Hello,

We sell survey instruments from a catalogue to small survey firms, water authorities and university labs. They want a portable unmanned survey boat for lakes, ponds and slow rivers. We expect to sell 100 a year.

One person must carry it down a steep bank, so it should weigh 12 kg ready to run with its echo sounder. With receiver and antennas off it must fit a car floor of 1.45 by 0.5 m. It gets set down on its keel on stones.

It should survey for 2 hours at 2 m/s, reach 3 m/s and turn on the spot, from a 22.2 V supply at no more than 850 W. Laden, it may draw 180 mm. Its propulsion must hold its place at three times full astern thrust, yet after hitting a stump the boat must still get home. A 12 mm finger must not reach a propeller, and a button on board must stop the drives.

It works outdoors in fresh water and in air up to 40 °C. The dry space must meet IP67. Flooded, the boat must still float with its payload.

Users change instruments on the bank without opening the dry space. It must take:
- our sounder transducer, 64 mm across and 44 mm high, with four screws on a 76 mm circle;
- up to 4 kg more: a side-scan head, 208 by 39 mm, with four M6 screws at 80 by 24 mm and a plug needing a 17 mm hole, or instead a current profiler up to 140 mm across;
- our satellite receiver, 150 mm across, on a 5/8-11 thread;
- two rod antennas with N plugs.

We have our own machining, sheet-metal, welding, printing and electronics shops, and nearby suppliers for moulding, casting, extrusion, springs and finishing.

Regards,
Product manager, survey instruments

The designer's answer:

**What the water and the bank ask**

1. **Weight afloat.** I estimate 13.5 kg with sounder and cables. With 4 kg of instruments that makes 17.5 kg, or 172 N.

2. **Thrust and power.** Two motors at 0.65 N m and 5,000 rpm give 2 × 0.65 × 524 = 680 W at the shafts. At an assumed 85 % efficiency that is 800 W, or 18 A each at 22.2 V. With 2 A for the electronics the supply gives 38 A, or 844 W. I estimate 70 N of thrust a side at rest.

**One hull with a hole through it**

3. **Monohull.** Two floats within 500 mm would be steadier. They would also split the battery or raise it onto a bridge, and add a second set of seals. One hull, 1,150 mm long and at most 416 mm wide, keeps the heavy parts low on the centreline.

4. **Rotomoulded HDPE, 4 mm thick.** A 2 mm glass-fibre skin weighs about 2 × 1.8 = 3.6 kg/m², against 4 × 0.95 = 3.8 for the polyethylene. It saves little and chips on stones. One rotational mould suits 100 hulls a year.

5. **A wet instrument well.** A transducer fixed in the bottom can't be changed from outside, and a pole over the side drags and heels the boat. So a well of 171.2 mm bore runs from deck to keel.
   - The hull's mould has no core, so the well is a pipe, welded into a foot and a ring.
   - An adapter hangs from the cover on three poles and closes the well flush with the keel.
   - The poles leave 2 × (76 − 4.8) = 142 mm between them for the profiler, which needs its own disc.
   - The side-scan head is too long for the bore, so it screws on from below.

**Thrusters that drop below the keel and come up again**

6. **Two reversible thrusters, 160 mm apart.** A rudder behind one propeller can't turn the boat on the spot. Opposed thrust turns the boat with up to 70 × 0.16 = 11 N m. The 66 mm pitch advances 0.066 × 83.3 = 5.5 m/s at 5,000 rpm, which leaves slip at 3 m/s.

7. **Folding arms.** The hull floats about 76 mm deep at the keel. A 97 mm duct kept above the keel would stand 21 mm out of the water. The ducts therefore reach 55 mm below the keel and swing up 90 degrees for the shore. Stowed, the thrusters' lowest point is 60 mm above the keel.

8. **A lock that is also a fuse.** Forward thrust presses the arm's heel on its bracket. A sprung acetal pin takes astern thrust.
   - Full astern gives 70 × 0.0955 = 6.7 N m, and three times that is 20 N m.
   - At the hub's 17 mm radius this is about 1.18 kN, or 31 MPa in the 7 mm pin.
   - The pin should shear at about 35 N m, which is 35 / 0.144 = 243 N at the duct's foot. The thruster then swings up, and forward thrust sets it back on its heel for the way home.
   - A steel pin would pass the blow into the transom.

9. **Flooded direct drive.** A geared motor in a dry pod needs a rotating seal, which silt wears. Here stator and magnets are coated and run wet on carbon sleeves. Forward thrust presses a ceramic washer on the rear sleeve's grooved face at 70 / 76 mm² = 0.9 MPa.

10. **Speed controllers in the noses.** At an assumed 5 % loss each controller sheds 20 W. In the sealed hull, two would add 40 W to the modules' 9 W. Potted in aluminium noses, they give it to the water.

11. **Guarded ducts.** Struts, vanes and a ring at each end leave slots under 10 mm at their narrowest. A plate above each duct helps to keep the propeller from drawing air.

**Dry space, power and signals**

12. **Openings.** Panel and mast base lie on 2 mm sponge, and the rivet nuts' heads stop it at 1.3 mm. The hatch squeezes 5 mm sponge to 3.3 mm with eight captive studs. Glands, vent, deck socket and drain screw into welded fittings, because 4 mm of polyethylene is too thin for their threads.

13. **Battery.** 22.2 V × 20 Ah = 444 Wh allows 222 W for two hours. The pack lies between padded stops on a folded tray. Its fuse and contactor stand on a raised ledge, clear of bilge water.

14. **Stopping.** The stop button is in series with the contactor's coil, so it cuts both drives whatever the software does.

15. **Cables.** Each thruster has a 9 mm cable from a transom gland, arching freely to its nose so that it can flex with the fold. The shield's inboard corner is cut back for it. The compass hangs under the deck plate, 130 mm or more from motor currents.

16. **Heat.** The four modules clamp through the box lid to a finned sink. I estimate a 21 K rise over the air in the hull. On a 40 °C day that makes at least 61 °C, still to be compared with the modules' limits.

17. **Flooding.** Two foam rods and a block give 10.8 litres. With the solid parts, the swamped boat displaces an estimated 20 litres against 17.5 kg.

**How the pieces are made**

- **Moulds for three pieces only:** the rotomoulded hull, the vacuum-formed ASA hatch and the injection-moulded PA6-GF30 duct. The duct needs draft along its axis and a slide for its pad.
- **Milled or turned 6061:** brackets, arms, lock sleeves, mast parts, antenna flanges, sounder poles, bearing tubes and noses. Repeat work at this volume doesn't need castings.
- **Laser-cut 5052:** backing plates, panel, shields and lid; the tray and battery stop are also bent.
- **Sintered PA12:** propellers, motor bases and control box, whose shapes would need costly tools.
- **Routed, turned or sawn HDPE:** the well's foot, pipe and ring, the bosses and the fittings, so that they fuse to the hull.
- **Stainless steel:** bent 316 rod for the stern handle and bow loop, the loop welded to a laser-cut plate; turned 316 for the shafts and turned magnetic 430 for the rotor bells.
- **Other pieces:** routed PVC well cover and HDPE adapter, turned acetal lock pins, coiled 304 springs, gaskets and pads cut from sponge, a sawn foam block, a sawn 6063 heat sink and an FR4 board.
- **Bought:** motor kits, bearings, battery, controllers, electronics, antennas, connectors, foam rods and fasteners.

**Order of assembly**

1. Trim the hull, rivet in its plates, and weld in the tray bosses and well foot.
2. Insert the foam, then weld in pipe, ring and fittings.
3. Build the control box and tray on the bench, and tilt the tray in through the hatch.
4. Fit glands and antenna feet.
5. Build the thrusters, hang them on their brackets and plug in their cables.
6. Fit panel, bow loop, mast and antennas.
7. Lower the sounder into the well on its cover.
8. Strap in the battery, close the hatch and test for leaks.

For service, the battery, fuses and box plugs are within reach of the hatch. A motor must come out of its duct before its propeller comes off.

**Check against the brief**

| Target | Verdict |
|---|---|
| 12 kg, carried by one person | Missed: about 13.5 kg estimated. The handles lie 1.0 m apart, so a shoulder strap between them must be added and tried on a bank |
| 1.45 × 0.5 m | Met: 1.30 m stowed, 1.26 m running; at most 0.416 m wide |
| Set down on keel, on stones | To be tested: folded, the thrusters stay 60 mm above the keel. Missed with a side-scan head, which hangs below it and must come off first: before release the boat needs a stand that holds the head clear of the stones, still to be designed |
| 3 m/s | To be tested; at 3.5 m/s I estimate 43 to 48 N thrust against 41 N drag |
| 2 h at 2 m/s; 850 W | To be tested. The boat's peak of 58 A, electronics included, would take 58 × 22.2 = 1,288 W, so the speed controllers must be set to keep the total under 850 W |
| Turning on the spot | To be tested |
| 180 mm draft | To be tested: about 131 mm, or 148 mm laden, without the side-scan head. Below the keel that leaves the head 180 − (148 − 55) = 87 mm; its height must be asked of the buyer |
| Three times full astern; stump strike | To be tested |
| 12 mm finger | Met: slots under 10 mm |
| Stop button | To be tested; it breaks the contactor's coil circuit |
| IP67; 40 °C air | To be tested |
| Afloat when flooded | To be tested: 2.5 litres in reserve |
| Instruments changed without opening the dry space | Met: well, cover and plugs lie outside it |
| Instrument and antenna interfaces | Missed for the profiler: there is room for it, but its disc is still to be designed, for which its exact diameter and its screws must be known. Met for the others: a 64.4 mm bore with four screws on 76 mm, four M6 inserts at 80 by 24 mm with a 17 mm hole, a 5/8-11 stud and two N jacks |
| 4 kg payload | To be tested for trim and strength |
| 100 a year | Processes chosen for it; not costed |

The excess mass is the price of a tough hull, a large battery and folding drives. Before release 1.5 kg must come off: first from the battery, cut to what a measured two-hour run at 2 m/s with 4 kg of instruments needs, plus a reserve for ageing, which shortens the time at full thrust, and then from the metal parts. A quarter off the battery saves only 2.5 / 4 = 0.6 kg, so it must still be checked whether the metal parts can give the rest. The duct tops are only about 34 mm under water at rest, and less at full astern, so they may draw air; if a run at full thrust shows it, the shields must grow. With both thrusters folded, their cable loops touch, and must be led apart before release. The compass field also needs measuring on the first boat.

The model below still has the 20 Ah battery, the metal parts not yet lightened, and no stand, shoulder strap or profiler disc.

design.py (build123d, millimetres) builds the pieces and their assembly, and ends with product, the parts list, where each made piece names the folder of its shop programs. Its other words: bodies: what moves as one, the first standing still; joins: how the copies of a body hold; joints: a tree, each at 0 in the pose drawn; after: joints that move first; holds_by: the pair that keeps a setting, or hand, or load; stops: copies that meet at the end of a range; springs: their two ends; cables: drawn only; order: each copy with the way it comes from, and how far; show: about six seconds of the product at work; yearly: how many are made in a year; spec: the ratings, loads, sizes and flows of such a product; drives: what moves each axis; tools: tool points with their payload; balances: it walks, flies, swims or balances. Part 1 of 3:

FILE: design.py
"""Portable unmanned survey boat: a rotomoulded hull with an instrument well and two fold-up ducted thrusters.

X runs forward from the transom, Y to port, Z up from the underside of the ducts.
"""

import functools
import math
from bisect import bisect

from build123d import *


# ---------------------------------------------------------------- hull
WALL = 4
DECK, KEEL = 270, 55
LENGTH = 1150
# Half-breadth and height of each crease at each station
LINES = [
    # x     deck edge  shoulder    knuckle     waist       chine       keel pad    blend of the deck edge
    (-10,   56, 270,   78, 235,    89, 219,    44, 191,    124, 135,   26, 91,     10),
    (30,    80, 270,   103, 234,   115, 218,   66, 187,    126, 135,   33, 87,     10),
    (100,   116, 270,  139, 231,   155, 215,   106, 175,   130, 135,   50, 77,     10),
    (170,   141, 270,  163, 227,   186, 211,   138, 165,   128, 129,   78, 61,     10),
    (210,   148, 270,  170, 226,   197, 209,   148, 161,   129, 124,   93, 55,     10),
    (250,   152, 270,  175, 225,   204, 208,   154, 159,   131, 119,   104, 55,    10),
    (345,   153, 270,  179, 225,   208, 206,   159, 157,   135, 115,   118, 55,    11),
    (410,   146, 270,  174, 232,   190, 214,   157, 158,   134, 114,   108, 55,    14),
    (600,   128, 270,  167, 234,   187, 213,   156, 157,   134, 111,   66, 55,     18),
    (720,   110, 262,  160, 232,   186, 212,   155, 157,   132, 111,   58, 55,     28),
    (810,   98, 256,   154, 231,   184, 211,   151, 159,   126, 114,   54, 55,     32),
    (900,   87, 249,   144, 229,   177, 211,   141, 164,   111, 123,   41, 68,     31),
    (980,   75, 242,   127, 227,   160, 211,   121, 174,   87, 142,    27, 103,    28),
    (1060,  61, 235,   98, 226,    127, 212,   93, 187,    57, 168,    17, 153,    17),
    (1105,  47, 230,   69, 226,    91, 213,    66, 196,    39, 188,    12, 183,    10),
    (1150,  9, 225,    22, 224,    36, 214,    22, 204,    13, 203,    5, 203,     5),
]
BLENDS = (5, 3, 14, 8, 10)  # how far shoulder, knuckle, waist, chine and keel pad are blended
CREASE_R, EDGE_R = 8, 6
STATIONS = [*range(-10, 1040, 20), 1048, 1064, 1078, 1090, 1101, 1111, 1120, 1127, 1133, 1138, 1142]
TRANSOM_X, WAIST_Z, KNUCKLE_Z, RAKE = 14, 183, 222, 34
RAKE_RUN = math.tan(math.radians(RAKE))
TRANSOM = Location((TRANSOM_X, 0, 0), (0, -90, 0))

# Every screw into the hull's skin goes into a closed-end rivet nut, whose head on its seal stops the gasket at 35 per cent
NUT_HOLE, NUT_HEAD_D, NUT_HEAD, NUT_BULB, NUT_THREAD = 7, 10, 1.3, 2, 10
GASKET, GASKET_HOLE = 2, 11  # closed-cell EPDM sponge; the mould's flash is scraped off the gaskets' seats
# Glands, vent, socket and drain plug screw from outside into M16 x 1.5 fittings that are spin-welded into the skin
FITTING_HOLE, FITTING_D, FITTING_FLANGE_D, FITTING_FLANGE, FITTING_L, FITTING_THREAD = 22.5, 22.2, 28, 2, 12, 16
# Plates inside the transom and the deck spread the loads of thrusters, mast, antennas and the panel's gasket over the polyethylene
BACKING_T, BACKING_HOLE, DECK_PLATE_L, DECK_PLATE_W = 3.42, 7.2, 70, 226
TRANSOM_PLATE = [(-20, 13, 8), (-41, 13, 2), (-41, 45, 8), (-7.5, 113, 6), (33, 64, 6)]  # height over the pivots, half-breadth, radius
M6_CLEAR, M5_CLEAR, M4_CLEAR, M3_CLEAR, TAPPING_PILOT, M4_CLINCH, M3_CLINCH = 6.6, 5.5, 4.5, 3.4, 2.3, 5.4, 4.2
M5_SINK, M3_SINK, M6_INSERT, M4_INSERT, M3_INSERT = 11.4, 6.9, 7, 5, 4
CLIP_GROOVE, CLIP_T, CLIP_D = 4, 0.7, 9  # DIN 6799

# Closed-cell polyethylene foam, 10.8 litres; swamped, the boat displaces 20 litres, against 17.5 kg with its payload
# A round stock rod is sprung into the hollow of each knuckle, and the well's pipe wedges it there; all cables pass beneath or inboard. Its line: length along, half-breadth
FOAM_ROD_D, FOAM_ROD_LINE, FOAM_ROD_SEAT = 90, [(0, 118), (150, 131), (300, 127), (480, 121), (650, 114)], Location((180, 0, 212), (0, 1.6, 0))
# A sawn block is wedged between the rods, the pipe, the turn of the bilge and the rivet nuts overhead, and leaves the bay under the aft panel free
FOAM_BLOCK, FOAM_BLOCK_AT = (100, 150, 170), (194, 0, 165)

# ---------------------------------------------------------------- hatch
COAMING = Location((790, 0, 266), (0, 3.5, 0))
COAMING_L, COAMING_W, COAMING_R, COAMING_DRAFT = 352, 188, 28, 30
OPENING_L, OPENING_W, OPENING_R = 306, 142, 16
HATCH_L, HATCH_W, HATCH_R, HATCH_H, HATCH_T, HATCH_EDGE, HATCH_DRAFT = 372, 208, 36, 9, 2.8, 7, 10
# Flat white studs, captive in the lid, open with two turns of a coin
HATCH_HOLE, HATCH_STUDS = 6.5, [(x, y) for x in (-135, 0, 135) for y in (-83, 83)] + [(-165, 0), (165, 0)]
LATCH_HOLE, LATCH_HEAD_D, LATCH_HEAD, LATCH_D, LATCH_LEAD, LATCH_THREAD = 9, 13, 2.6, 6, 3, 6
HATCH_GAP = LATCH_HEAD + CLIP_T
LATCH_NECK = HATCH_T + HATCH_GAP + WALL + NUT_BULB
HATCH_GASKET, HATCH_GASKET_W = 5, 10  # sponge squeezed 34 per cent when the studs' clips meet the receptacles

# ---------------------------------------------------------------- instrument well
WELL_X, COVER_D, COVER_T, FINGER_HOLE = 332, 250, 6, 22
# The hull's mould has no core, so the well is polyethylene pipe 180 SDR 41, welded into a flanged foot and a ring
WELL_D, WELL_WALL = 180, 4.4
WELL_BORE = WELL_D - 2 * WELL_WALL
# The foot's spigot passes through the routed bottom and has two seams with it: a fillet round its flange inside, and a vee outside. The pipe stands in its socket
SHOE_D, SHOE_FLANGE_D, SHOE_SPIGOT, SHOE_FLANGE, SHOE_STEP, SHOE_H, WELD_VEE = 192, 208, WALL + 0.2, 5, 5, 20, 3
WELL_FOOT = KEEL + SHOE_STEP
WELL_TRIM = 6  # the pipe is sawn longer by this, stands through the ring whatever the moulded depth (+-2), and is routed flush after welding
RING_D, RING_T, LIP_D, LIP_T, RECESS_D, RECESS = 262, 12, 268, 2, 252, 8
WELD_GAP = 0.15  # the pipe's ends are scraped to size before welding, and the beads are not drawn
WELL_FLOOR = DECK - RECESS
COVER_SCREWS = [(110 * math.cos(math.radians(a)), 110 * math.sin(math.radians(a))) for a in range(30, 360, 60)]
COVER_GASKET = (240, 196)
LEAD_SLOT, LEAD_GROOVE, LEAD_FROM, LEAD_OUT = 10, 4.2, 56, 108  # way under the cover for two leads side by side, the transducer's and one of 5 mm
ADAPTER_D, ADAPTER_T, TRANSDUCER_D, TRANSDUCER_H, TRANSDUCER_FLANGE, TRANSDUCER_PCD = 169.5, 8, 64, 44, 6, 76
ADAPTER_BORE = TRANSDUCER_D + 0.4
# The transducer sits to port; beside it a side-scan head of 208 x 39 screws on from below, and its M12 plug passes up through the adapter
TRANSDUCER_Y, PAYLOAD_Y, PAYLOAD_PITCH, PAYLOAD_LEAD = 39, -16, (80, 24), 17
# The adapter hangs from the cover on three poles of 3/8 inch bar, unevenly spaced so that it fits at one heading only
POLE_D, POLE_TAPPED, POLE_DRILLED, POLE_R = 9.525, 13, 17, 76
POLES = [(POLE_R * math.cos(math.radians(a)), POLE_R * math.sin(math.radians(a))) for a in (50, 180, 310)]
POLE_L = WELL_FLOOR + NUT_HEAD - KEEL - ADAPTER_T

# ---------------------------------------------------------------- aft panel, handles
PANEL_X, PANEL, PANEL_T, PANEL_R, PANEL_OPENING = 102, 112, 3.04, 8, 76
# A frame under the deck holds the gasket's seat flat
PANEL_PITCH, PANEL_FRAME = 48.5, 116
PANEL_SCREWS = [(i * PANEL_PITCH, j * PANEL_PITCH) for i in (-1, 0, 1) for j in (-1, 0, 1) if i or j]
STOP_AT, MAIN_AT, CHARGE_AT = (25, 25), (25, -25), (-24, 0)  # only the flat cap of the charge socket lies where the fingers enter the handle
ROD, HANDLE_X, HANDLE_SPAN, HANDLE_H, HANDLE_R, HANDLE_LEG, HANDLE_THREAD = 6.35, -6, 62, 28, 15, 12, 19  # 1/4 inch rod
BOW_X, BOW_PLATE_L, BOW_PLATE_W, BOW_PLATE_T, BOW_LOOP_H = 1097, 30, 80, 2.28, 22
BOW_SCREWS = [(x, y) for x in (-9, 9) for y in (-18, 18)]

# ---------------------------------------------------------------- mast and antennas
MAST_X, MAST_D, MAST_H = 555, 19.05, 80  # 3/4 inch bar
SPIGOT_D, SPIGOT_L, SPIGOT_PLAY, GROOVE_D, GROOVE_W = 16, 18, 0.05, 13, 6
STUD_D, STUD_PITCH, STUD_L, STUD_NECK, STUD_RELIEF = 15.875, 25.4 / 11, 16, 12.6, 4  # 5/8-11 UNC survey thread
BASE_L, BASE_W, BASE_R, BASE_T, BOSS_D, BASE_H, THUMB_Z = 68, 58, 10, 8, 28, 25, 17
BASE_SCREWS = [(x, y) for x in (-25, 25) for y in (-20, 20)]
SOUNDER_AT, LEAD_AT, LEAD_HOLE = (-24, 0), (23, 5), 13  # the plugs of both leads pass the deck's holes
GNSS_D, GNSS_H, BAND_Z, BAND_H = 150, 77, 45, 16
WHIP_TURN, WHIP_R, TNC_D, TNC_PITCH, TNC_L = -80, 41, 11.11, 25.4 / 28, 9  # TNC, 7/16-28 UNEF
ANTENNA_X, ANTENNA_Y, ANTENNA_D, FERRULE_H, LONG_ROD, SHORT_ROD = 565, 100, 17, 87, 469, 286
N_D, N_PITCH, N_HEX, N_TOP, N_GRIP, N_TAIL = 15.875, 25.4 / 24, 22, 24, 8, 14  # N jack, 5/8-24 UNEF above and below its hexagon
# Each jack stands on a flange, which spreads its clamp and the rod's rocking over the deck
ROSE_D, ROSE_T, ROSE_CHAMFER, ROSE_BORE = 32, 4, 2, 16.1
SEAL_BORE, SEAL_CORD, SEAL_GROOVE_W, SEAL_GROOVE = 20, 2, 2.7, 1.5  # its O-ring, squeezed by a quarter
GLAND_Y, GLAND_Z = 46, 247
VENT_AT, SOCKET_AT, DRAIN_Z = (482, 14), (478, -48), 111
# Round plugs M8 x 1 and SMA plugs 1/4-36: their sockets come through the mast base and the box's lid from below
M8_D, M8_OUT, M8_IN, M8_GRIP, M8_PLUG_L, SMA_D, SMA_PITCH, SMA_OUT, SMA_IN, SMA_GRIP, SMA_PLUG_L = 8, 16, 12, 6, 34, 6.35, 25.4 / 36, 11, 8, 4, 20

# ---------------------------------------------------------------- fold pivots (origin on the pivot's axis, Y outboard)
PIVOT_X, PIVOT_Z, THRUSTER_Y = -10, 144, 80
# The bracket's back fills the wing's end and bears on the transom; the rivet nuts' heads lie in counterbores
BACK_T, BACK = 6, [(-30, -34, 6), (-14, -34, 6), (29.5, -13, 6), (29.5, 0, 6), (19, 28, 4), (-30, 33, 6)]
BRACKET_SCREWS, NUT_ROOM_D, NUT_ROOM = [(-23, -27), (-23, 25), (22.5, -6.5)], NUT_HEAD_D + 0.5, NUT_HEAD
BACK_X = TRANSOM_X - BACK_T - PIVOT_X
CHEEK_X, CHEEK_LOW, CHEEKS_W, FORK_W, ROOF_Z, BRACKET_TOP, FORK_R = -11, -12, 34.8, 20.2, 19, 27, 4
PIVOT_D, BUSH_D, ARM_W, HUB_R, HEEL_Z, SHIN_X, TOE_X, FOOT_X, FOOT_Z, FOOT_T, ARM_R = 8, 10, 18, 17, -22, -24, -16, -60, -43, 12, 3.3
BUSH_FIT, BUSH_PLAY = 0.08, 0.04  # a bush's bore closes by its oversize as it is pressed in, and ends at E10
PAD_SCREWS = [(x, y) for x in (-55, -31) for y in (-5, 5)]
# The lock's acetal pin is also the shear pin: it holds 20 N m, and lets go at about 35 when the duct strikes (250 N at its foot).
# The thruster then swings up clear of the keel, and forward thrust sets it back on its heel for the way home
LOCK_D, LOCK_PLAY, LOCK_HOLE, LOCK_SINK, LOCK_GRIP, LOCK_DEPTH, LOCK_STROKE, FOLD = 7.1, 0.1, 7.2, 7.8, 6, 6.5, 7, 90  # the pin slides when soaked and hot
SHEAR_GAP, LOCK_GUIDE, LOCK_THREAD, LOCK_NECK, LOCK_RELIEF, LOCK_HEX, LOCK_ROOF = 0.3, 8, 12, 10.5, 2, 14.287, 2  # M12 x 1 on 9/16 inch hexagon bar
STEM_D, STEM_HOLE, STEM_THREAD, SPRING_D, SPRING_WIRE, SPRING_COILS, SPRING_FREE, SPRING_L, SPRING_POCKET = 4, 4.6, 7, 6, 0.6, 9, 23, 16, 6.4
LOCK_LOW = HUB_R + SHEAR_GAP
PIN_TIP, PIN_TOP = HUB_R - LOCK_GRIP, LOCK_LOW + LOCK_GUIDE
LOCK_TOP = PIN_TOP + SPRING_L + LOCK_ROOF
# The plate over the duct keeps the propeller from drawing air, ahead and astern; its inboard corner is cut back to the duct's lip for the cable
SHIELD_T, SHIELD = 1.9, [(19, -24, 5), (19, 46, 20), (-88, 46, 25), (-88, -46, 25), (-18, -46, 5), (-18, -24, 5)]

# ---------------------------------------------------------------- thrusters (Z forward along the shaft, Y up)
THRUSTER_X, DUCT_R, DUCT_BORE, DUCT_LIP, DUCT_TAIL = -46, 48.5, 77.5, 18, -39
LIP_R, THROAT_Z, CONE_Z, CONE_L, VANES, VANE_T, PAD_BOSS_D, PAD_RIB, PAD_H, DRAFT = 2, -22, -30.5, 33, 6, 2.6, 10, 2.4, 12, 0.6
GUARD_D, GUARD_T, GUARD_L = 61, 2, 8  # a ring at each end leaves slots too narrow for a finger
POD_D, PROP_D, PROP_PITCH, BLADES, BLADE_Z, BLADE_SWEEP = 43, 75.5, 66, 3, -11.5, 76
BLADE_ROOT, BLADE_TIP, BLADE_EDGE = 4.4, 1.8, 1.1  # thickness along the shaft
WEB_Z, WEB_T, SKIRT_Z = 9, 7, 3
BASE_FRONT = WEB_Z + WEB_T
STRUT_Z, STRUT_SEAT, STRUT_FOOT, STRUT_FOOT_W, STRUT_HEAD, STRUT_HOLE = 11, 6, 45.3, 8, 49, 3.2
STATOR_D, STATOR_L, STATOR_Z, MAGNET_D, GLUE_PLAY = 30, 20, -17, 34, 0.04
# The bell's wall is the magnets' yoke; its rim is turned down to run inside the base's skirt
BELL_D, BELL_FLOOR, BELL_T, BELL_RIM, PRESS_D, PROP_PCD, PROP_END, FLUSH_HOLE = 39, -22, 4, 6, 5, 22, 3, 4
RIM_D, RIM_Z = 38, SKIRT_Z - 0.5
BELL_BACK = BELL_FLOOR - BELL_T
SHAFT_D, SLEEVE_D, SLEEVE_L, THRUST_D, SLEEVE_FLANGE, WASHER_T = 6, 8, 8, 12, 1.5, 1.5
TUBE_D, NECK_D, FLANGE_D, FLANGE_FRONT, CUP_D, CUP_FLOOR, TUBE_PCD, M3_TAPPED, M3_DRILLED = 12, 15, 37, 29, 17, 18.5, 26, 7, 9.5
TUBE_END = BELL_FLOOR + WASHER_T + SLEEVE_FLANGE
SHAFT_TIP, END_PLAY, COLLAR_L, SHAFT_PLAY, PRESS_FIT = 30, 0.2, 8, 0.05, 0.03
SHAFT_BACK = BELL_BACK - 2.5  # a clip behind the bell carries reverse thrust
COLLAR_Z = CUP_FLOOR + SLEEVE_FLANGE + END_PLAY + WASHER_T
# Set collar DIN 705 A 6 with its own screw, M4 x 5, which bears in a groove of the shaft and turns 0.8 clear of the cup
COLLAR_D, SET_D, SET_L, SET_GROOVE_D, SET_GROOVE_W = 12, 4, 5, 4.8, 5
SET_Z = COLLAR_Z + COLLAR_L / 2
# The speed controller lies on the floor of the aluminium nose, which the water cools; it is potted there with the ends of cable and windings
DOME_Z, NOSE_FLOOR, NOSE_SCREW_Z, KEY_HOLE, FILL_HOLE, POTTING_Z, NOSE_CABLE_Z = 43, 49.5, 22.5, 4.5, 3, 32, 40
ESC_L, ESC_W, ESC_T, ESC_TERMINALS = 30, 16, 5, 6
WIRE_R, WIRE_D, WIRE_HOLE, CHIMNEY_D, CHIMNEY_HOLE = 13.5, 2.5, 6, 7.8, 8.3
MOTOR_CABLE, BOOT_D, BOOT_IN, BOOT_OUT = 9, 12, 15.5, 30
# From gland to boot the cable hangs free, and flexes as the thruster folds: the radius of its bends, and its corners off the gland, astern and off the shaft
ARCH_R, ARCH_GLAND, ARCH_X, ARCH_Z, ARCH_NOSE = 33, 46, -68, 252, 65

# ---------------------------------------------------------------- tray (origin under its aft end) and what it carries
TRAY_X, TRAY_Z, TRAY_W, TRAY_T, TRAY_R, TRAY_LIP, TRAY_SIDE = 443, 74, 100, 1.9, 2, 16, 72
TRAY_TOP = TRAY_Z + TRAY_T
TRAY_BOSS_D, TRAY_BOSS_H, BOSS_HOLE, BOSS_HOLE_DEPTH = 20, TRAY_Z - KEEL - WALL, 6, 12
VOLTS, BATTERY_X, BATTERY_L, BATTERY_W, BATTERY_H, PAD_T = 22.2, 745, 210, 92, 74, 6
BATTERY_SOCKETS = {"power": (85, 9, 20), "charge": (-85, 6, 11)}  # on top: place, and the sizes of XT90 and XT30
SIDE_PAD_L, SIDE_PAD_H, SIDE_PAD_T = 44, 34, (TRAY_W - BATTERY_W) / 2
TRAY_SCREWS = [(BATTERY_X + x, y) for x in (-85, 30) for y in (-24, 24)]
SIDE_L, STRAP_X, STRAP_W, STRAP_T = 82, 55, 25, 1.5
# The battery lies between padded stops: an angle aft, and forward the step on which the power parts stand clear of the bilge
AFT_STOP_X, STEP_X = (BATTERY_X + way * (BATTERY_L / 2 + SIDE_PAD_T) for way in (-1, 1))
ANGLE_L, ANGLE_H, ANGLE_T, ANGLE_R, ANGLE_SCREWS = 30, 44, 3.04, 4, [(-19, -12), (-19, 12)]
STEP_W, STEP_H, LIP_END, LEDGE_FROM, LEDGE_END, LEDGE_W = 94, 50, STEP_X - 8, STEP_X + 10, STEP_X + 90, 136
POWER_X, EAR_T, STUD_H = 902, 2.5, 8
# Each has two terminals of one pole on top: place across the boat, length, width, height, pitch of the ears, pitch of the terminals
POWER = {"Board fuse": (60, 34, 16, 14, 44, 26), "Main fuse": (37, 56, 24, 22, 66, 30), "Contactor": (6, 34, 32, 36, 48, 18),
         "Current sensor": (-26, 38, 24, 16, 48, 24), "Minus bar": (-55, 38, 18, 14, 48, 24)}
FUSE_CAP_L, FUSE_CAP_H = 20, 18  # over a mini blade fuse of 10.9 x 3.8 x 16.3
# Each tall side carries one thruster's fuse holder, cap up and leads down, and its socket, mouth aft; with both the tray passes the hatch
HOLDER_X, HOLDER_Z, HOLDER_W, HOLDER_H, HOLDER_T, HOLDER_EARS, HOLDER_LEADS = BATTERY_X + 17, TRAY_Z + 64, 30, 26, 16, 38, 14
OUTLET_X, OUTLET_Z, OUTLET_L, OUTLET_W, OUTLET_T, OUTLET_EARS = BATTERY_X - 25, TRAY_Z + 41, 34, 40, 18, 50
# The plug's nose holds a rim seal, two contacts for 4 mm2 and two signal pins, and its hood the cable's seal: length, width, thickness
PLUG_NOSE, PLUG_HOOD = (16, 36, 14), (32, 36, 16)
BOX_X, BOX_L, BOX_W, BOX_H, BOX_WALL, BOX_R, MOUNT_H, LID_T = 536, 156, 94, 58, 2.5, 7, 8, 1.9
BOX_Z = TRAY_TOP + MOUNT_H
BOX_EARS = [(x, y) for x in (-85, 85) for y in (-28, 28)]
LID_GASKET, LID_STOP = 3, 2  # sponge squeezed by a third
LID_SCREWS = [(x, y) for x in (-71, 71) for y in (-40, 40)]
BOARD_L, BOARD_W, BOARD_R, BOARD_T, M3_BOARD, BOARD_Z = 124, 78, 3, 1.6, 3.2, 8
BOARD_SCREWS = [(x, y) for x in (-57, 57) for y in (-34, 34)]
# Every lead from outside plugs into the lid's forward end, within a hand's reach of the hatch; no round plug fits another's socket
SOCKETS = {"GNSS": (53, 13.5), "instrument": (53, -13.5), "compass": (53, 37.5), "panel": (67, 27), "drives": (67, 0), "supply": (67, -27)}
COAX = {"Control receiver": (38, 27), "Sounder module": (38, 0), "Data radio": (38, -27)}
PLUGS = {"GNSS": (34, 28), "instrument": (34, -28), "compass": (-16, 28), "panel": (-36, 28), "drives": (2, -28), "supply": (-36, -28)}  # where their leads end on the board
# The modules hang under the lid by their aluminium bases, on heat paste: place and size. Their leads go down to these plugs
MODULES = {"Autopilot": (2, -20, 50, 37, 16), "Sounder module": (2, 20, 50, 37, 13), "Data radio": (-48, -17, 48, 30, 13), "Control receiver": (-48, 17, 48, 26, 14)}
MODULE_PLUGS = {"Autopilot": (-52, -11), "Sounder module": (-52, 13), "Data radio": (52, -13), "Control receiver": (52, 13)}
SINK_X, SINK_W, SINK_BASE, FINS, FIN_PITCH, FIN_T, FIN_H, MODULE_TAPPED = -23, 72, 3, 11, 10, 1.6, 25, 7
MODULE_HOLES = [(way * 2 * FIN_PITCH, 0) for way in (-1, 1)]
MODULE_SCREWS = [(x + u, y) for x, y, *_ in MODULES.values() for u, _ in MODULE_HOLES]
# The compass hangs under the deck plate, 130 or more from every motor current: place on the plate, size, pitch and thickness of its ears
COMPASS_AT, COMPASS, COMPASS_EARS, COMPASS_EAR_T = (0, -56), (32, 24, 12), 42, 3.2
COMPASS_SCREWS = [(COMPASS_AT[0] + way * COMPASS_EARS / 2, COMPASS_AT[1]) for way in (-1, 1)]

LOW = (Align.CENTER, Align.CENTER, Align.MIN)
HIGH = (Align.CENTER, Align.CENTER, Align.MAX)


# ================================================================ helpers
def outline(points, plane=Plane.XZ):
    """A closed sketch through points (u, v); a third number rounds that corner."""
    with BuildSketch(plane) as sketch:
        corners = [p[:2] for p in points]
        Polygon(*corners, align=None)
        for u, v, radius in (p for p in points if len(p) > 2):
            fillet(sketch.vertices().sort_by_distance((u, v, 0))[0], radius)
    return sketch.sketch


def stepped(*steps, bore=0):
    """A round standard part from steps (diameter, from, to); a negative diameter is a hexagon's width across flats."""
    with BuildPart() as part:
        for d, z0, z1 in steps:
            with BuildSketch(Plane.XY.offset(z0)):
                Circle(d / 2) if d > 0 else RegularPolygon(-d / 2, 6, major_radius=False)
                if bore:
                    Circle(bore / 2, mode=Mode.SUBTRACT)
            extrude(amount=z1 - z0)
    return part.part


def plate(length, width, radius, thickness, holes=(), window=None):
    """A flat piece with round corners, holes [(diameter, places)] and a window (length, width, radius)."""
    with BuildPart() as part:
        with BuildSketch():
            RectangleRounded(length, width, radius)
            if window:
                RectangleRounded(*window, mode=Mode.SUBTRACT)
            for d, places in holes:
                with Locations(*places):
                    Circle(d / 2, mode=Mode.SUBTRACT)
        extrude(amount=thickness)
    return part.part


def spots(seat, places, lift=0):
    """The locations of places (x, y) on a seat."""
    return [seat * Pos(x, y, lift) for x, y in places]


def ring_of(diameter, count, start=0):
    return [(diameter / 2 * math.cos(a), diameter / 2 * math.sin(a)) for a in (math.radians(start + k * 360 / count) for k in range(count))]


# ================================================================ hull
def faired(x):
    """The row of LINES at any x, on curves that never overshoot the rows."""
    def rate(i):
        a, b = LINES[min(max(i, 0), len(LINES) - 2):][:2]
        return [(v - u) / (b[0] - a[0]) for u, v in zip(a, b)]

    def slope(i):
        return [2 * p * q / (p + q) if p * q > 0 else 0 for p, q in zip(rate(i - 1), rate(i))]

    k = min(max(bisect([row[0] for row in LINES], x) - 1, 0), len(LINES) - 2)
    h = LINES[k + 1][0] - LINES[k][0]
    t = (x - LINES[k][0]) / h
    return [(1 + 2 * t) * (1 - t) ** 2 * a + t * (1 - t) ** 2 * h * p + t * t * (3 - 2 * t) * b + t * t * (t - 1) * h * q
            for a, b, p, q in zip(LINES[k], LINES[k + 1], slope(k), slope(k + 1))]


def creases(x):
    """Round the section at x: start, middle and end of each crease's blend, each as a point and its direction."""
    row = faired(x)
    port = [Vector(x, y, z) for y, z in zip(row[1:13:2], row[2:13:2])]
    corners, widths, blends = port + [Vector(x, -p.Y, p.Z) for p in port[::-1]], [row[13], *BLENDS], []
    for before, corner, after, width in zip(corners[-1:] + corners, corners, corners[1:] + corners[:1], widths + widths[::-1]):
        u, v = (corner - before).normalized(), (after - corner).normalized()
        turn = math.radians(u.get_angle(v))
        room = 0.4 * min((corner - before).length, (after - corner).length)
        back = math.hypot(width / math.hypot(1, width / room), CREASE_R * math.tan(turn / 2))
        middle = corner + (v - u) * back / 4 / math.cos(turn / 4) ** 2
        blends.append([(corner - u * back, u), (middle, (u + v).normalized()), (corner + v * back, v)])
    return blends


def frame(x, inset):
    """The hull's section at x, inset square to the skin: flat panels between blended creases."""
    blends = [[(p + (n := way.cross(Vector(1, 0, 0))) * inset * math.hypot(1, (fore - aft).dot(n) / 4), way)
               for (p, way), (fore, _), (aft, _) in zip(*same)] for same in zip(creases(x), creases(x + 2), creases(x - 2))]
    edges = []
    for ((a, u), (m, _), (b, v)), following in zip(blends, blends[1:] + blends[:1]):
        pace = ((m - a).length + (b - m).length) / 2
        edges += [Edge.make_spline([a, m, b], [u * pace, v * pace], parameters=[0, 1, 2], scale=False), Edge.make_line(b, following[0][0])]
    return Wire(edges)


@functools.cache
def hull_body(inset):
    """The hull as the mould gives it (inset 0), or the room inside it (inset WALL)."""
    lip = [(LENGTH - EDGE_R * (1 - math.sin(a)), 0.75 * EDGE_R * (1 - math.cos(a))) for a in map(math.radians, (12, 35, 55, 75))]
    frames = [frame(x, inset) for x in STATIONS] + ([Pos(1 - inset, 0, 0) * frame(LENGTH - 1, inset)] if inset else [frame(*end) for end in lip])
    with BuildPart() as coaming:
        for depth in (inset, 40):
            grow = depth * math.tan(math.radians(COAMING_DRAFT)) - inset / math.cos(math.radians(COAMING_DRAFT))
            with BuildSketch(Plane(COAMING).offset(-depth)):
                RectangleRounded(COAMING_L + 2 * grow, COAMING_W + 2 * grow, COAMING_R + grow)
        loft(ruled=True)
        fillet(coaming.faces().sort_by(Axis.Z)[-1].edges(), EDGE_R - inset)
    with BuildPart() as body:
        add(Solid.make_loft(frames))
        with BuildSketch(Plane.XZ):
            add(outline([(TRANSOM_X, 0), (TRANSOM_X, WAIST_Z, 30), (0, KNUCKLE_Z, 20), (70 * RAKE_RUN, KNUCKLE_Z + 70), (-50, KNUCKLE_Z + 70), (-50, 0)], Plane.XY))
            if inset:
                offset(amount=inset)
        extrude(amount=300, both=True, mode=Mode.SUBTRACT)
        transom = [f for f in body.faces() if f.geom_type in (GeomType.PLANE, GeomType.CYLINDER) and f.center().X < LENGTH / 2]
        rim = [e for f in transom for e in f.edges() if sum(e.is_same(g) for other in transom for g in other.edges()) == 1]
        fillet(rim, EDGE_R - inset)
        add(coaming.part)
    return body.part.solid()


def on_deck(x, y=0):
    """The seat on the deck at x, leaning with its sheer."""
    return Location((x, y, faired(x)[2]), (0, math.degrees(math.atan((faired(x - 5)[2] - faired(x + 5)[2]) / 10)), 0))


PANEL_SEAT, BASE_SEAT, WELL_SEAT = Pos(PANEL_X, 0, DECK), Pos(MAST_X, 0, DECK), Pos(WELL_X, 0, WELL_FLOOR)
BOW_SEAT = on_deck(BOW_X)
GLAND_SEATS = [Location(((GLAND_Z - KNUCKLE_Z) * RAKE_RUN, side * GLAND_Y, GLAND_Z), (0, RAKE - 90, 0)) for side in (1, -1)]
ANTENNA_SEATS = [Pos(ANTENNA_X, side * ANTENNA_Y, DECK) for side in (1, -1)]
VENT_SEAT, SOCKET_SEAT, DRAIN_SEAT = Pos(*VENT_AT, DECK), Pos(*SOCKET_AT, DECK), TRANSOM * Pos(DRAIN_Z, 0, 0)
FITTING_SEATS = [*GLAND_SEATS, VENT_SEAT, SOCKET_SEAT, DRAIN_SEAT]
TRANSOM_SEAT = TRANSOM * Pos(PIVOT_Z, 0, 0)
TRANSOM_SCREWS = [(z, side * (THRUSTER_Y + y)) for side in (1, -1) for y, z in BRACKET_SCREWS]
HULL_NUTS = spots(BOW_SEAT, BOW_SCREWS)
BACKINGS = {"Deck plate": spots(BASE_SEAT, BASE_SCREWS), "Transom plate": spots(TRANSOM_SEAT, TRANSOM_SCREWS), "Panel frame": spots(PANEL_SEAT, PANEL_SCREWS)}
BACKED_NUTS = [seat for seats in BACKINGS.values() for seat in seats]
HULL_HOLES = [(NUT_HOLE, HULL_NUTS + BACKED_NUTS), (LATCH_HOLE, spots(COAMING, HATCH_STUDS)), (LEAD_HOLE, spots(BASE_SEAT, (SOUNDER_AT, LEAD_AT))),
              (16.5, ANTENNA_SEATS), (FITTING_HOLE, FITTING_SEATS)]


def make_hull():
    with BuildPart() as hull:
        add(hull_body(0))
        add(hull_body(WALL), mode=Mode.SUBTRACT)
        with BuildPart(mode=Mode.SUBTRACT):
            with BuildSketch(Plane.XY.offset(COAMING.position.Z)), Locations((COAMING.position.X, 0)):
                RectangleRounded(OPENING_L, OPENING_W, OPENING_R)
            extrude(amount=20, both=True)
            with BuildSketch(Plane(PANEL_SEAT)):
                RectangleRounded(PANEL_OPENING, PANEL_OPENING, PANEL_R)
            extrude(amount=2 * WALL, both=True)
            with Locations((WELL_X, 0, DECK)):
                Cylinder(RING_D / 2 + WELD_GAP, 4 * WALL)
                Cylinder(LIP_D / 2 + WELD_GAP, 2 * LIP_T)
            with Locations((WELL_X, 0, KEEL)):
                Cylinder(SHOE_D / 2 + WELD_GAP, 4 * WALL)
            for d, seats in HULL_HOLES:
                with Locations(*seats):
                    Cylinder(d / 2, 3 * WALL)
    return hull.part


def make_transom_plate():
    """Fills the flat of the transom, where it lies by itself while the hull stands on its stern; the notch is for the drain."""
    with BuildPart() as backing:
        extrude(outline(TRANSOM_PLATE + [(z, -y, radius) for z, y, radius in TRANSOM_PLATE[::-1]], Plane.XY), BACKING_T, dir=(0, 0, 1))
        with Locations(*TRANSOM_SCREWS):
            Hole(BACKING_HOLE / 2)
    return backing.part


ANTENNA_FEET = [(ANTENNA_X - MAST_X, side * ANTENNA_Y) for side in (1, -1)]


def make_deck_plate(drilled=True):
    """The antennas' feet screw into it, 5/8-24, and the compass, M3. Its holes for the leads are wider than the deck's, so that they touch only polyethylene."""
    return plate(DECK_PLATE_L, DECK_PLATE_W, 10, BACKING_T, [(BACKING_HOLE, BASE_SCREWS), (LEAD_HOLE + 2, (SOUNDER_AT, LEAD_AT))] + [(N_D, ANTENNA_FEET), (3, COMPASS_SCREWS)] * drilled)


def make_panel_frame():
    """Backs the whole seat of the panel's gasket, and takes the pull of the stern handle."""
    return plate(PANEL_FRAME, PANEL_FRAME, PANEL_R, BACKING_T, [(BACKING_HOLE, PANEL_SCREWS)], (PANEL_OPENING, PANEL_OPENING, PANEL_R))


def make_weld_fitting():
    """z = 0 is the face under its flange, which fuses to the skin."""
    with BuildPart() as fitting:
        Cylinder(FITTING_FLANGE_D / 2, FITTING_FLANGE, align=LOW)
        Cylinder(FITTING_D / 2, FITTING_L - FITTING_FLANGE, align=HIGH)
        chamfer(fitting.faces().sort_by(Axis.Z)[0].edges(), 1)
        Hole(FITTING_THREAD / 2)
    return fitting.part


def make_well_tube():
    with BuildPart() as tube:
        Cylinder(WELL_D / 2, WELL_FLOOR - WELL_FOOT, align=LOW)
        Hole(WELL_BORE / 2)
    return tube.part


def make_well_foot():
    """z = 0 is flush with the keel. The flange backs the vee round the spigot; the vee at the socket's step is welded from the well's mouth."""
    bore, socket, r, flange, top = WELL_BORE / 2, WELL_D / 2 + WELD_GAP, SHOE_D / 2, SHOE_FLANGE_D / 2, SHOE_SPIGOT + SHOE_FLANGE
    with BuildPart() as foot:
        revolve(outline([(bore, 0), (r - WELD_VEE, 0), (r, WELD_VEE), (r, SHOE_SPIGOT), (flange, SHOE_SPIGOT), (flange, top), (r, top), (r, SHOE_H),
                         (socket + 1, SHOE_H), (socket, SHOE_H - 1), (socket, SHOE_STEP), (bore + WELD_VEE, SHOE_STEP), (bore, SHOE_STEP - WELD_VEE)]))
    return foot.part


def make_well_ring():
    """Its lip lies in a rebate of the deck, and the pipe is welded into the vee round its bore; z = 0 is the floor of the cover's recess."""
    bore, under = WELL_D / 2 + WELD_GAP, RECESS - RING_T
    with BuildPart() as ring:
        revolve(outline([(bore, under), (RING_D / 2, under), (RING_D / 2, RECESS - LIP_T), (LIP_D / 2, RECESS - LIP_T),
                         (LIP_D / 2, RECESS), (RECESS_D / 2, RECESS), (RECESS_D / 2, 0), (bore + WELD_VEE, 0), (bore, -WELD_VEE)]))
        with Locations(*COVER_SCREWS):
            Hole(NUT_HOLE / 2)
    return ring.part


def make_foam_rod():
    """As it lies, bent to the hull's side; rolled over, it serves the other side."""
    with BuildPart() as rod:
        with BuildLine():
            line = Spline(*FOAM_ROD_LINE)
        with BuildSketch(Plane(line @ 0, z_dir=line % 0)):
            Circle(FOAM_ROD_D / 2)
        sweep()
    return rod.part


def make_foam_block():
    with BuildPart() as foam:
        Box(*FOAM_BLOCK)
    return foam.part


def make_tray_boss():
    with BuildPart() as boss:
        Cylinder(TRAY_BOSS_D / 2, TRAY_BOSS_H, align=HIGH)
        chamfer(boss.edges().sort_by(Axis.Z)[-1], 1)
        Hole(BOSS_HOLE / 2, BOSS_HOLE_DEPTH)
    return boss.part


# ================================================================ covers and deck gear
def hatch_body(inset):
    """The lid (inset 0) or the form under it; z = 0 is the lid's underside."""
    with BuildPart() as body:
        for z in (HATCH_T - HATCH_H - 2 * inset, HATCH_T - inset):
            less = (z - HATCH_T + HATCH_H) * math.tan(math.radians(HATCH_DRAFT)) + inset
            with BuildSketch(Plane.XY.offset(z)):
                RectangleRounded(HATCH_L - 2 * less, HATCH_W - 2 * less, HATCH_R - less)
        loft(ruled=True)
        fillet(body.faces().sort_by(Axis.Z)[-1].edges(), HATCH_EDGE - inset)
    return body.part


def make_hatch():
    with BuildPart() as hatch:
        add(hatch_body(0))
        add(hatch_body(HATCH_T), mode=Mode.SUBTRACT)
        with Locations(*HATCH_STUDS):
            Hole(HATCH_HOLE / 2)
    return hatch.part


def make_hatch_gasket():
    """A narrow frame inboard of the receptacles."""
    with BuildPart() as gasket:
        add(plate(OPENING_L + 2 * HATCH_GASKET_W, OPENING_W + 2 * HATCH_GASKET_W, OPENING_R + HATCH_GASKET_W, HATCH_GASKET, window=(OPENING_L, OPENING_W, OPENING_R)))
        with Locations(*HATCH_STUDS):
            Hole(LATCH_HEAD_D / 2 + 0.5)
    return gasket.part


def make_well_cover():
    """A finger through the middle lifts it out with its instrument."""
    with BuildPart() as cover:
        Cylinder(COVER_D / 2, COVER_T, align=LOW)
        with Locations(*[(x, y, COVER_T) for x, y in COVER_SCREWS + POLES]):
            CounterSinkHole(M5_CLEAR / 2, M5_SINK / 2, counter_sink_angle=90)
        Hole(FINGER_HOLE / 2)
        for start, depth in ((LEAD_FROM, LEAD_GROOVE), (LEAD_OUT, COVER_T)):
            with BuildSketch():
                SlotCenterPoint((COVER_D / 2, 0), (start, 0), LEAD_SLOT)
            extrude(amount=depth, mode=Mode.SUBTRACT)
    return cover.part


def make_cover_gasket():
    """Stops splashes only: the well is open to the water below, and breathes through the finger hole."""
    with BuildPart() as gasket:
        Cylinder(COVER_GASKET[0] / 2, GASKET, align=LOW)
        Hole(COVER_GASKET[1] / 2)
        with Locations(*COVER_SCREWS):
            Hole(GASKET_HOLE / 2)
    return gasket.part


def make_sounder_pole():
    """M5 at both ends."""
    with BuildPart() as pole:
        Cylinder(POLE_D / 2, POLE_L, align=LOW)
        chamfer(pole.edges().filter_by(GeomType.CIRCLE), 0.5)
        with Locations(Pos(0, 0, POLE_L), Rot(180, 0, 0)):
            Hole(2.5, POLE_TAPPED)
            Hole(2.1, POLE_DRILLED)
    return pole.part


PAYLOAD_HOLES = [(i * PAYLOAD_PITCH[0] / 2, PAYLOAD_Y + j * PAYLOAD_PITCH[1] / 2) for i in (-1, 1) for j in (-1, 1)]
TRANSDUCER_SCREWS = [(x, y + TRANSDUCER_Y) for x, y in ring_of(TRANSDUCER_PCD, 4, 45)]


def make_adapter():
    """Shuts the well flush with the bottom, and takes a side-scan head on four M6 inserts.

    A current profiler up to 140 across sounds the depth itself: it hangs between the same poles on a disc of its own.
    """
    with BuildPart() as adapter:
        Cylinder(ADAPTER_D / 2, ADAPTER_T, align=LOW)
        for d, places in ((ADAPTER_BORE, [(0, TRANSDUCER_Y)]), (TAPPING_PILOT, TRANSDUCER_SCREWS), (M6_INSERT, PAYLOAD_HOLES), (PAYLOAD_LEAD, [(0, PAYLOAD_Y)])):
            with Locations(*places):
                Hole(d / 2)
        with Locations(*[Location((x, y, 0), (180, 0, 0)) for x, y in POLES]):
            CounterSinkHole(M5_CLEAR / 2, M5_SINK / 2, counter_sink_angle=90)
    return adapter.part


HANDLE_FEET = [(HANDLE_X, side * HANDLE_SPAN / 2) for side in (1, -1)]


def make_panel():
    return plate(PANEL, PANEL, PANEL_R, PANEL_T, [(M5_CLEAR, PANEL_SCREWS), (M6_CLEAR, HANDLE_FEET), (16.4, (STOP_AT, CHARGE_AT)), (12.4, (MAIN_AT,))])


def make_panel_gasket():
    return plate(PANEL, PANEL, PANEL_R, GASKET, [(GASKET_HOLE, PANEL_SCREWS)], (PANEL_OPENING, PANEL_OPENING, PANEL_R))


def bent_loop(height, leg):
    """A U of rod across Y, from leg below z = 0."""
    half = HANDLE_SPAN / 2
    with BuildPart() as loop:
        with BuildLine(Plane.YZ):
            FilletPolyline((-half, -leg), (-half, height), (half, height), (half, -leg), radius=HANDLE_R)
        with BuildSketch(Plane.XY.offset(-leg)), Locations((0, -half)):
            Circle(ROD / 2)
        sweep()
    return loop.part


def make_stern_handle():
    with BuildPart() as handle:
        add(bent_loop(HANDLE_H, HANDLE_LEG))
        with BuildSketch(Plane.XY.offset(-HANDLE_LEG)), GridLocations(0, HANDLE_SPAN, 1, 2):
            Circle(ROD)
            Circle(3, mode=Mode.SUBTRACT)  # M6
        extrude(amount=HANDLE_THREAD, mode=Mode.SUBTRACT)
    return handle.part


def make_bow_loop():
    return bent_loop(BOW_LOOP_H, BOW_PLATE_T)


def make_bow_plate():
    return plate(BOW_PLATE_L, BOW_PLATE_W, 10, BOW_PLATE_T, [(M5_CLEAR, BOW_SCREWS), (ROD + 0.25, [(0, y) for _, y in HANDLE_FEET])])


def make_mast_base():
    with BuildPart() as base:
        add(plate(BASE_L, BASE_W, BASE_R, BASE_T, [(M5_CLEAR, BASE_SCREWS), (M8_D, (SOUNDER_AT, LEAD_AT))]))  # two M8 x 1 for the sockets
        Cylinder(BOSS_D / 2, BASE_H, align=LOW)
        with Locations((0, 0, BASE_H)):
            Hole(SPIGOT_D / 2, SPIGOT_L + 1)
        chamfer(base.faces().sort_by(Axis.Z)[-1].edges(), 0.5)
        with Locations(Location((0, 0, THUMB_Z), (90, 0, 0))):
            Cylinder(2.5, BOSS_D, align=LOW, mode=Mode.SUBTRACT)  # M5 for the thumb screw
    return base.part


def make_base_gasket():
    return plate(BASE_L + 2, BASE_W + 2, BASE_R, GASKET, [(GASKET_HOLE, BASE_SCREWS), (LEAD_HOLE, (SOUNDER_AT, LEAD_AT))])


def make_antenna_flange():
    """z = 0 lies on the deck; the jack's own seal bears on its top."""
    with BuildPart() as flange:
        Cylinder(ROSE_D / 2, ROSE_T, align=LOW)
        chamfer(flange.edges().sort_by(Axis.Z)[-1], ROSE_CHAMFER)
        Hole(ROSE_BORE / 2)
        with BuildSketch():
            Circle(SEAL_BORE / 2 + SEAL_GROOVE_W)
            Circle(SEAL_BORE / 2, mode=Mode.SUBTRACT)
        extrude(amount=SEAL_GROOVE, mode=Mode.SUBTRACT)
    return flange.part


def make_mast():
    """z = 0 is the shoulder that stands on the base; the thumb screw bears in the spigot's groove."""
    spigot, r, stud, root, neck, top = (SPIGOT_D - SPIGOT_PLAY) / 2, MAST_D / 2, STUD_D / 2, GROOVE_D / 2, STUD_NECK / 2, MAST_H + STUD_L
    low, high = (THUMB_Z - BASE_H + side * GROOVE_W / 2 for side in (-1, 1))
    with BuildPart() as mast:
        revolve(outline([(0, -SPIGOT_L), (spigot - 1, -SPIGOT_L), (spigot, 1 - SPIGOT_L), (spigot, low), (root, low), (root, high), (spigot, high), (spigot, 0),
                         (r, 0), (r, MAST_H), (neck, MAST_H), (neck, MAST_H + STUD_RELIEF), (stud, MAST_H + STUD_RELIEF), (stud, top - 1.5), (stud - 1.5, top), (0, top)]))
    return mast.part


# ================================================================ fold pivot
FORK = [(-CHEEKS_W / 2, CHEEK_LOW, 2), (-FORK_W / 2, CHEEK_LOW, 2), (-FORK_W / 2, ROOF_Z, FORK_R), (FORK_W / 2, ROOF_Z, FORK_R),
        (FORK_W / 2, CHEEK_LOW, 2), (CHEEKS_W / 2, CHEEK_LOW, 2), (CHEEKS_W / 2, BRACKET_TOP, 3), (-CHEEKS_W / 2, BRACKET_TOP, 3)]
SOLE_Z = FOOT_Z + FOOT_T


def make_port_bracket():
    with BuildPart() as bracket:
        extrude(outline(BACK, Plane.YZ.offset(BACK_X)), BACK_T, dir=(1, 0, 0))
        with Locations(*[Location((BACK_X + BACK_T, y, z), (0, 90, 0)) for y, z in BRACKET_SCREWS]):
            CounterBoreHole(M5_CLEAR / 2, NUT_ROOM_D / 2, NUT_ROOM, BACK_T)
        extrude(outline(FORK, Plane.YZ.offset(CHEEK_X)), BACK_X - CHEEK_X, dir=(1, 0, 0))
        with Locations(Rot(90, 0, 0)):
            Hole(PIVOT_D / 2)
        Cylinder(LOCK_THREAD / 2, BRACKET_TOP, align=LOW, mode=Mode.SUBTRACT)
    return bracket.part


def make_starboard_bracket():
    with BuildPart() as bracket:
        add(make_port_bracket())
        mirror(about=Plane.XZ, mode=Mode.REPLACE)
    return bracket.part

def arm_side():
    """The heel bears on the bracket's back when running, the shin on its roof when stowed."""
    with BuildSketch(Plane.XZ) as side:
        add(outline([(0, 0), (0, CHEEK_X), (SHIN_X, CHEEK_X, 1), (SHIN_X, SOLE_Z, ARM_R), (FOOT_X, SOLE_Z, 2), (FOOT_X, FOOT_Z), (TOE_X, FOOT_Z, 6),
                     (BACK_X, HEEL_Z, 2), (BACK_X, -8), (HUB_R, 0)], Plane.XY))
        Circle(HUB_R)
        fillet(side.vertices().sort_by_distance((-math.sqrt(HUB_R ** 2 - CHEEK_X ** 2), CHEEK_X, 0))[0], ARM_R)
        Circle(BUSH_D / 2, mode=Mode.SUBTRACT)
    return side.sketch


def make_fold_arm():
    with BuildPart() as arm:
        extrude(arm_side(), ARM_W / 2, both=True)
        with Locations(Rot(0, 0, 0), Rot(0, -FOLD, 0)), Locations((0, 0, HUB_R)):
            CounterSinkHole(LOCK_HOLE / 2, LOCK_SINK / 2, LOCK_DEPTH, counter_sink_angle=90)
        with Locations(*[(x, y, SOLE_Z) for x, y in PAD_SCREWS]):
            Hole(M4_CLEAR / 2, FOOT_T)
    return arm.part


def make_lock_sleeve():
    """Guides the pin down to the hub, so that it shears and doesn't bend; the step in its bore ends the pin's stroke."""
    r, neck, relief, step, pocket = LOCK_THREAD / 2, LOCK_NECK / 2, BRACKET_TOP - LOCK_RELIEF, PIN_TOP + LOCK_STROKE, PIN_TOP + SPRING_L
    with BuildPart() as sleeve:
        with BuildSketch(Plane.XY.offset(LOCK_LOW)):
            RegularPolygon(LOCK_HEX / 2, 6, major_radius=False)
        extrude(amount=LOCK_TOP - LOCK_LOW)
        revolve(outline([(LOCK_D / 2, LOCK_LOW), (r - 0.8, LOCK_LOW), (r, LOCK_LOW + 0.8), (r, relief), (neck, relief), (neck, BRACKET_TOP), (LOCK_HEX, BRACKET_TOP),
                         (LOCK_HEX, LOCK_TOP), (STEM_HOLE / 2, LOCK_TOP), (STEM_HOLE / 2, pocket), (SPRING_POCKET / 2, pocket), (SPRING_POCKET / 2, step), (LOCK_D / 2, step)]),
                mode=Mode.INTERSECT)
    return sleeve.part


def make_lock_pin():
    """The knob screws onto the stem, M4."""
    r, stem, end = (LOCK_D - LOCK_PLAY) / 2, STEM_D / 2, LOCK_TOP + STEM_THREAD
    with BuildPart() as pin:
        revolve(outline([(0, PIN_TIP), (r - 0.5, PIN_TIP), (r, PIN_TIP + 0.5), (r, PIN_TOP), (stem, PIN_TOP), (stem, end - 0.5), (stem - 0.5, end), (0, end)]))
    return pin.part


def make_lock_spring():
    with BuildPart() as spring:
        Cylinder(SPRING_D / 2, SPRING_L, align=LOW)
        Hole(SPRING_D / 2 - SPRING_WIRE)
    return spring.part


def make_shield():
    """The anti-ventilation plate; turned over, it serves the other side."""
    with BuildPart() as shield:
        extrude(outline(SHIELD, Plane.XY), SHIELD_T, dir=(0, 0, 1))
        with Locations(*PAD_SCREWS):
            Hole(M4_CLEAR / 2)
    return shield.part


# ================================================================ thruster
PAD_Y = PIVOT_Z + FOOT_Z - SHIELD_T - DUCT_R
PAD_SEATS = [Location((y, PAD_Y, PIVOT_X + x - THRUSTER_X), (-90, 0, 0)) for x, y in PAD_SCREWS]


def radial(angle, radius, z):
    """A seat that looks outward from the shaft."""
    return Rot(0, 0, angle) * Location((radius, 0, z), (0, 90, 0))


# The motor is turned by 45 degrees in its duct, so that its Y, where the cable comes in, points up and inboard
STRUT_SEATS = [radial(angle, STRUT_HEAD, STRUT_Z) for angle in range(45, 360, 90)]
NOSE_SEATS = [radial(angle, POD_D / 2, NOSE_SCREW_Z) for angle in (135, 315)]
KEY_SEAT, FILL_SEAT = radial(45, POD_D / 2, SET_Z), radial(225, POD_D / 2, (FLANGE_FRONT + POTTING_Z) / 2)
CABLE_ENTRY = radial(90, 0, NOSE_CABLE_Z)
TUBE_SCREWS, WIRE_AT = ring_of(TUBE_PCD, 2), (0, -WIRE_R)
PHASES = [(x, y - WIRE_R) for x, y in ring_of(WIRE_D + 0.5, 3, 90)]


def make_duct(drilled=True):
    """A flared ring of thin foil section with its mounting pad and four seats for the struts; six vanes carry the tail cone and the aft guard ring."""
    bore, pod, parting, slope = DUCT_BORE / 2, POD_D / 2, DUCT_LIP - LIP_R, math.tan(math.radians(DRAFT))
    reach = outline([(bore + 1.5, THROAT_Z), (bore, THROAT_Z), (pod, CONE_Z), (pod - 1.5, CONE_Z), (pod - 3, DUCT_TAIL), (bore + 1.5, DUCT_TAIL)])
    with BuildPart() as vane:
        with BuildSketch(Plane.XY.offset(THROAT_Z)):
            Rectangle(DUCT_R, VANE_T, align=(Align.MIN, Align.CENTER))
        extrude(amount=-CONE_L, taper=DRAFT)
        extrude(reach, VANE_T, both=True, mode=Mode.INTERSECT)
    guard = outline([(GUARD_D / 2 + side * (GUARD_T / 2 + (z - DUCT_TAIL) * slope), z) for side, z in ((-1, THROAT_Z), (1, THROAT_Z), (1, DUCT_TAIL), (-1, DUCT_TAIL))]) & reach
    with BuildPart() as duct:
        with BuildSketch(Plane.XZ):
            with BuildLine():
                Polyline((bore - THROAT_Z * slope, 0), (bore, THROAT_Z), (bore + 0.7, DUCT_TAIL), (bore + 3.7, DUCT_TAIL), (bore + 4.6, -4))
                Spline((bore + 4.6, -4), (DUCT_R, parting - 0.6), tangents=((1, 39), (1, 1.2)))
                Line((DUCT_R, parting - 0.6), (DUCT_R, parting))
                RadiusArc((DUCT_R, parting), (DUCT_R - LIP_R, DUCT_LIP), -LIP_R)
                Spline((DUCT_R - LIP_R, DUCT_LIP), (bore + 2.4, STRUT_Z), (bore - THROAT_Z * slope, 0), tangents=((-1, -0.1), (-0.02, -1)))
            make_face()
            with BuildLine():
                Polyline((0, CONE_Z - CONE_L + 3), (7, CONE_Z - 25), (pod - 8.5, CONE_Z - 18), (pod - 4.5, CONE_Z - 9.5), (pod - 2.7, CONE_Z), (pod, CONE_Z))
                Spline((pod, CONE_Z), (pod - 6, CONE_Z - 19), (0, CONE_Z - CONE_L), tangents=((-0.04, -1), (-1, -0.4)))
                Line((0, CONE_Z - CONE_L), (0, CONE_Z - CONE_L + 3))
            make_face()
        revolve()
        revolve(guard)
        with PolarLocations(0, VANES, 30):  # one vane props the bottom of the ring, which grounds first
            add(vane.part)
        with BuildPart():
            for pairs, width in ((((0, 1), (2, 3)), PAD_BOSS_D), (((0, 2), (1, 3)), PAD_RIB)):
                with BuildSketch(Plane.XZ.offset(-PAD_Y)):
                    for pair in pairs:
                        SlotArc(Edge.make_line(*[(PAD_SEATS[k].position.X, PAD_SEATS[k].position.Z) for k in pair]), width)
                extrude(amount=PAD_H, taper=-DRAFT)
            for angle in range(45, 360, 90):
                with BuildSketch(Plane.XY.offset(parting).rotated((0, 0, angle))):
                    Rectangle(STRUT_HEAD + 0.05, STRUT_FOOT_W + 6, align=(Align.MIN, Align.CENTER))
                extrude(amount=STRUT_SEAT - 3 - parting, taper=DRAFT)
            revolve(outline([(0, DUCT_TAIL), (bore + 2, DUCT_TAIL), (bore + 2, 0), (bore + 4.5, STRUT_Z), (DUCT_R - LIP_R, parting), (0, parting)]), mode=Mode.SUBTRACT)
        for angle in range(45, 360, 90):
            with BuildSketch(Plane.XY.offset(STRUT_SEAT).rotated((0, 0, angle))):
                Rectangle(STRUT_FOOT + 0.1, STRUT_FOOT_W + 0.3, align=(Align.MIN, Align.CENTER))
            extrude(amount=DUCT_LIP, taper=-DRAFT, mode=Mode.SUBTRACT)
        with Locations(*PAD_SEATS):
            Hole(M4_INSERT / 2, 9)
        if drilled:
            with Locations(*STRUT_SEATS):
                Hole(STRUT_HOLE / 2, 5)
    return duct.part


def make_motor_base():
    """A web with a skirt round the bell's rim, four streamlined struts with the forward guard ring, and a chimney for the windings' leads that also keys the tube."""
    pod, inner, outer = POD_D / 2, (GUARD_D - GUARD_T) / 2, (GUARD_D + GUARD_T) / 2
    with BuildPart() as base:
        revolve(outline([(NECK_D / 2, WEB_Z), (pod - 1.7, WEB_Z), (pod - 1.7, SKIRT_Z), (pod, SKIRT_Z), (pod, BASE_FRONT), (NECK_D / 2, BASE_FRONT)]))
        revolve(outline([(r, BASE_FRONT - back, 0.4 * GUARD_T) for r, back in ((inner, GUARD_L), (outer, GUARD_L), (outer, 0), (inner, 0))]))
        for angle in range(0, 360, 90):
            across = Plane.YZ.rotated((0, 0, angle))
            with BuildSketch(across.offset(pod - 1)), Locations((0, (SKIRT_Z + BASE_FRONT) / 2)):
                Ellipse(2.4, 6)
            with BuildSketch(across.offset(STRUT_FOOT - 7)), Locations((0, STRUT_Z)):
                Ellipse(2, 4.5)
            loft()
            with BuildSketch(across.offset(STRUT_FOOT)), Locations((0, STRUT_Z)):
                RectangleRounded(STRUT_FOOT_W, 2 * (STRUT_Z - STRUT_SEAT), 1.5)
            extrude(amount=-11)
        with Locations(*[Rot(0, 0, 45) * seat for seat in STRUT_SEATS]):
            Hole(TAPPING_PILOT / 2, 13.6)
        with Locations((*WIRE_AT, BASE_FRONT)):
            Cylinder(CHIMNEY_D / 2, FLANGE_FRONT - BASE_FRONT, align=LOW)
            Hole(WIRE_HOLE / 2)
        with Locations(*TUBE_SCREWS):
            Hole(M3_CLEAR / 2)
    return base.part


def make_bearing_tube():
    """Centres the stator and both sleeves, and carries the nose on its flange; the collar turns in its cup, where a key reaches it from the side."""
    seat, neck, flange, shoulder = (TUBE_D - GLUE_PLAY) / 2, (NECK_D - GLUE_PLAY) / 2, (FLANGE_D - GLUE_PLAY) / 2, STATOR_Z + STATOR_L
    with BuildPart() as tube:
        revolve(outline([(SLEEVE_D / 2, TUBE_END), (seat - 0.3, TUBE_END), (seat, TUBE_END + 0.3), (seat, shoulder), (neck - 0.3, shoulder), (neck, shoulder + 0.3), (neck, BASE_FRONT),
                         (flange, BASE_FRONT), (flange, FLANGE_FRONT - 0.5), (flange - 0.5, FLANGE_FRONT), (CUP_D / 2, FLANGE_FRONT), (CUP_D / 2, CUP_FLOOR), (SLEEVE_D / 2, CUP_FLOOR)]))
        with Locations(WIRE_AT):
            Hole(CHIMNEY_HOLE / 2)
        with Locations(KEY_SEAT):
            Hole(KEY_HOLE / 2, POD_D / 2)
        with Locations(*[Location((x, y, BASE_FRONT), (180, 0, 0)) for x, y in TUBE_SCREWS]):
            Hole(1.5, M3_TAPPED)  # M3
            Hole(1.25, M3_DRILLED)
        with Locations(*[seat * Pos(0, 0, flange - POD_D / 2) for seat in NOSE_SEATS]):
            Hole(1.5, M3_TAPPED)  # M3, drilled through into the cup
            Hole(1.25, flange)
    return tube.part


def make_nose_cone():
    pod, bore = POD_D / 2, FLANGE_D / 2
    with BuildPart() as nose:
        with BuildSketch(Plane.XZ):
            with BuildLine():
                Polyline((0, DOME_Z + pod), (0, NOSE_FLOOR), (bore, NOSE_FLOOR), (bore, BASE_FRONT + 0.4), (bore + 0.4, BASE_FRONT), (pod, BASE_FRONT), (pod, DOME_Z))
                CenterArc((0, DOME_Z), pod, 0, 90)
            make_face()
        revolve()
        with Locations(*NOSE_SEATS):
            CounterSinkHole(M3_CLEAR / 2, M3_SINK / 2, pod, counter_sink_angle=90)
        for seat, d in ((KEY_SEAT, KEY_HOLE), (FILL_SEAT, FILL_HOLE), (CABLE_ENTRY * Pos(0, 0, pod), BOOT_D)):
            with Locations(seat):
                Hole(d / 2, pod)
    return nose.part
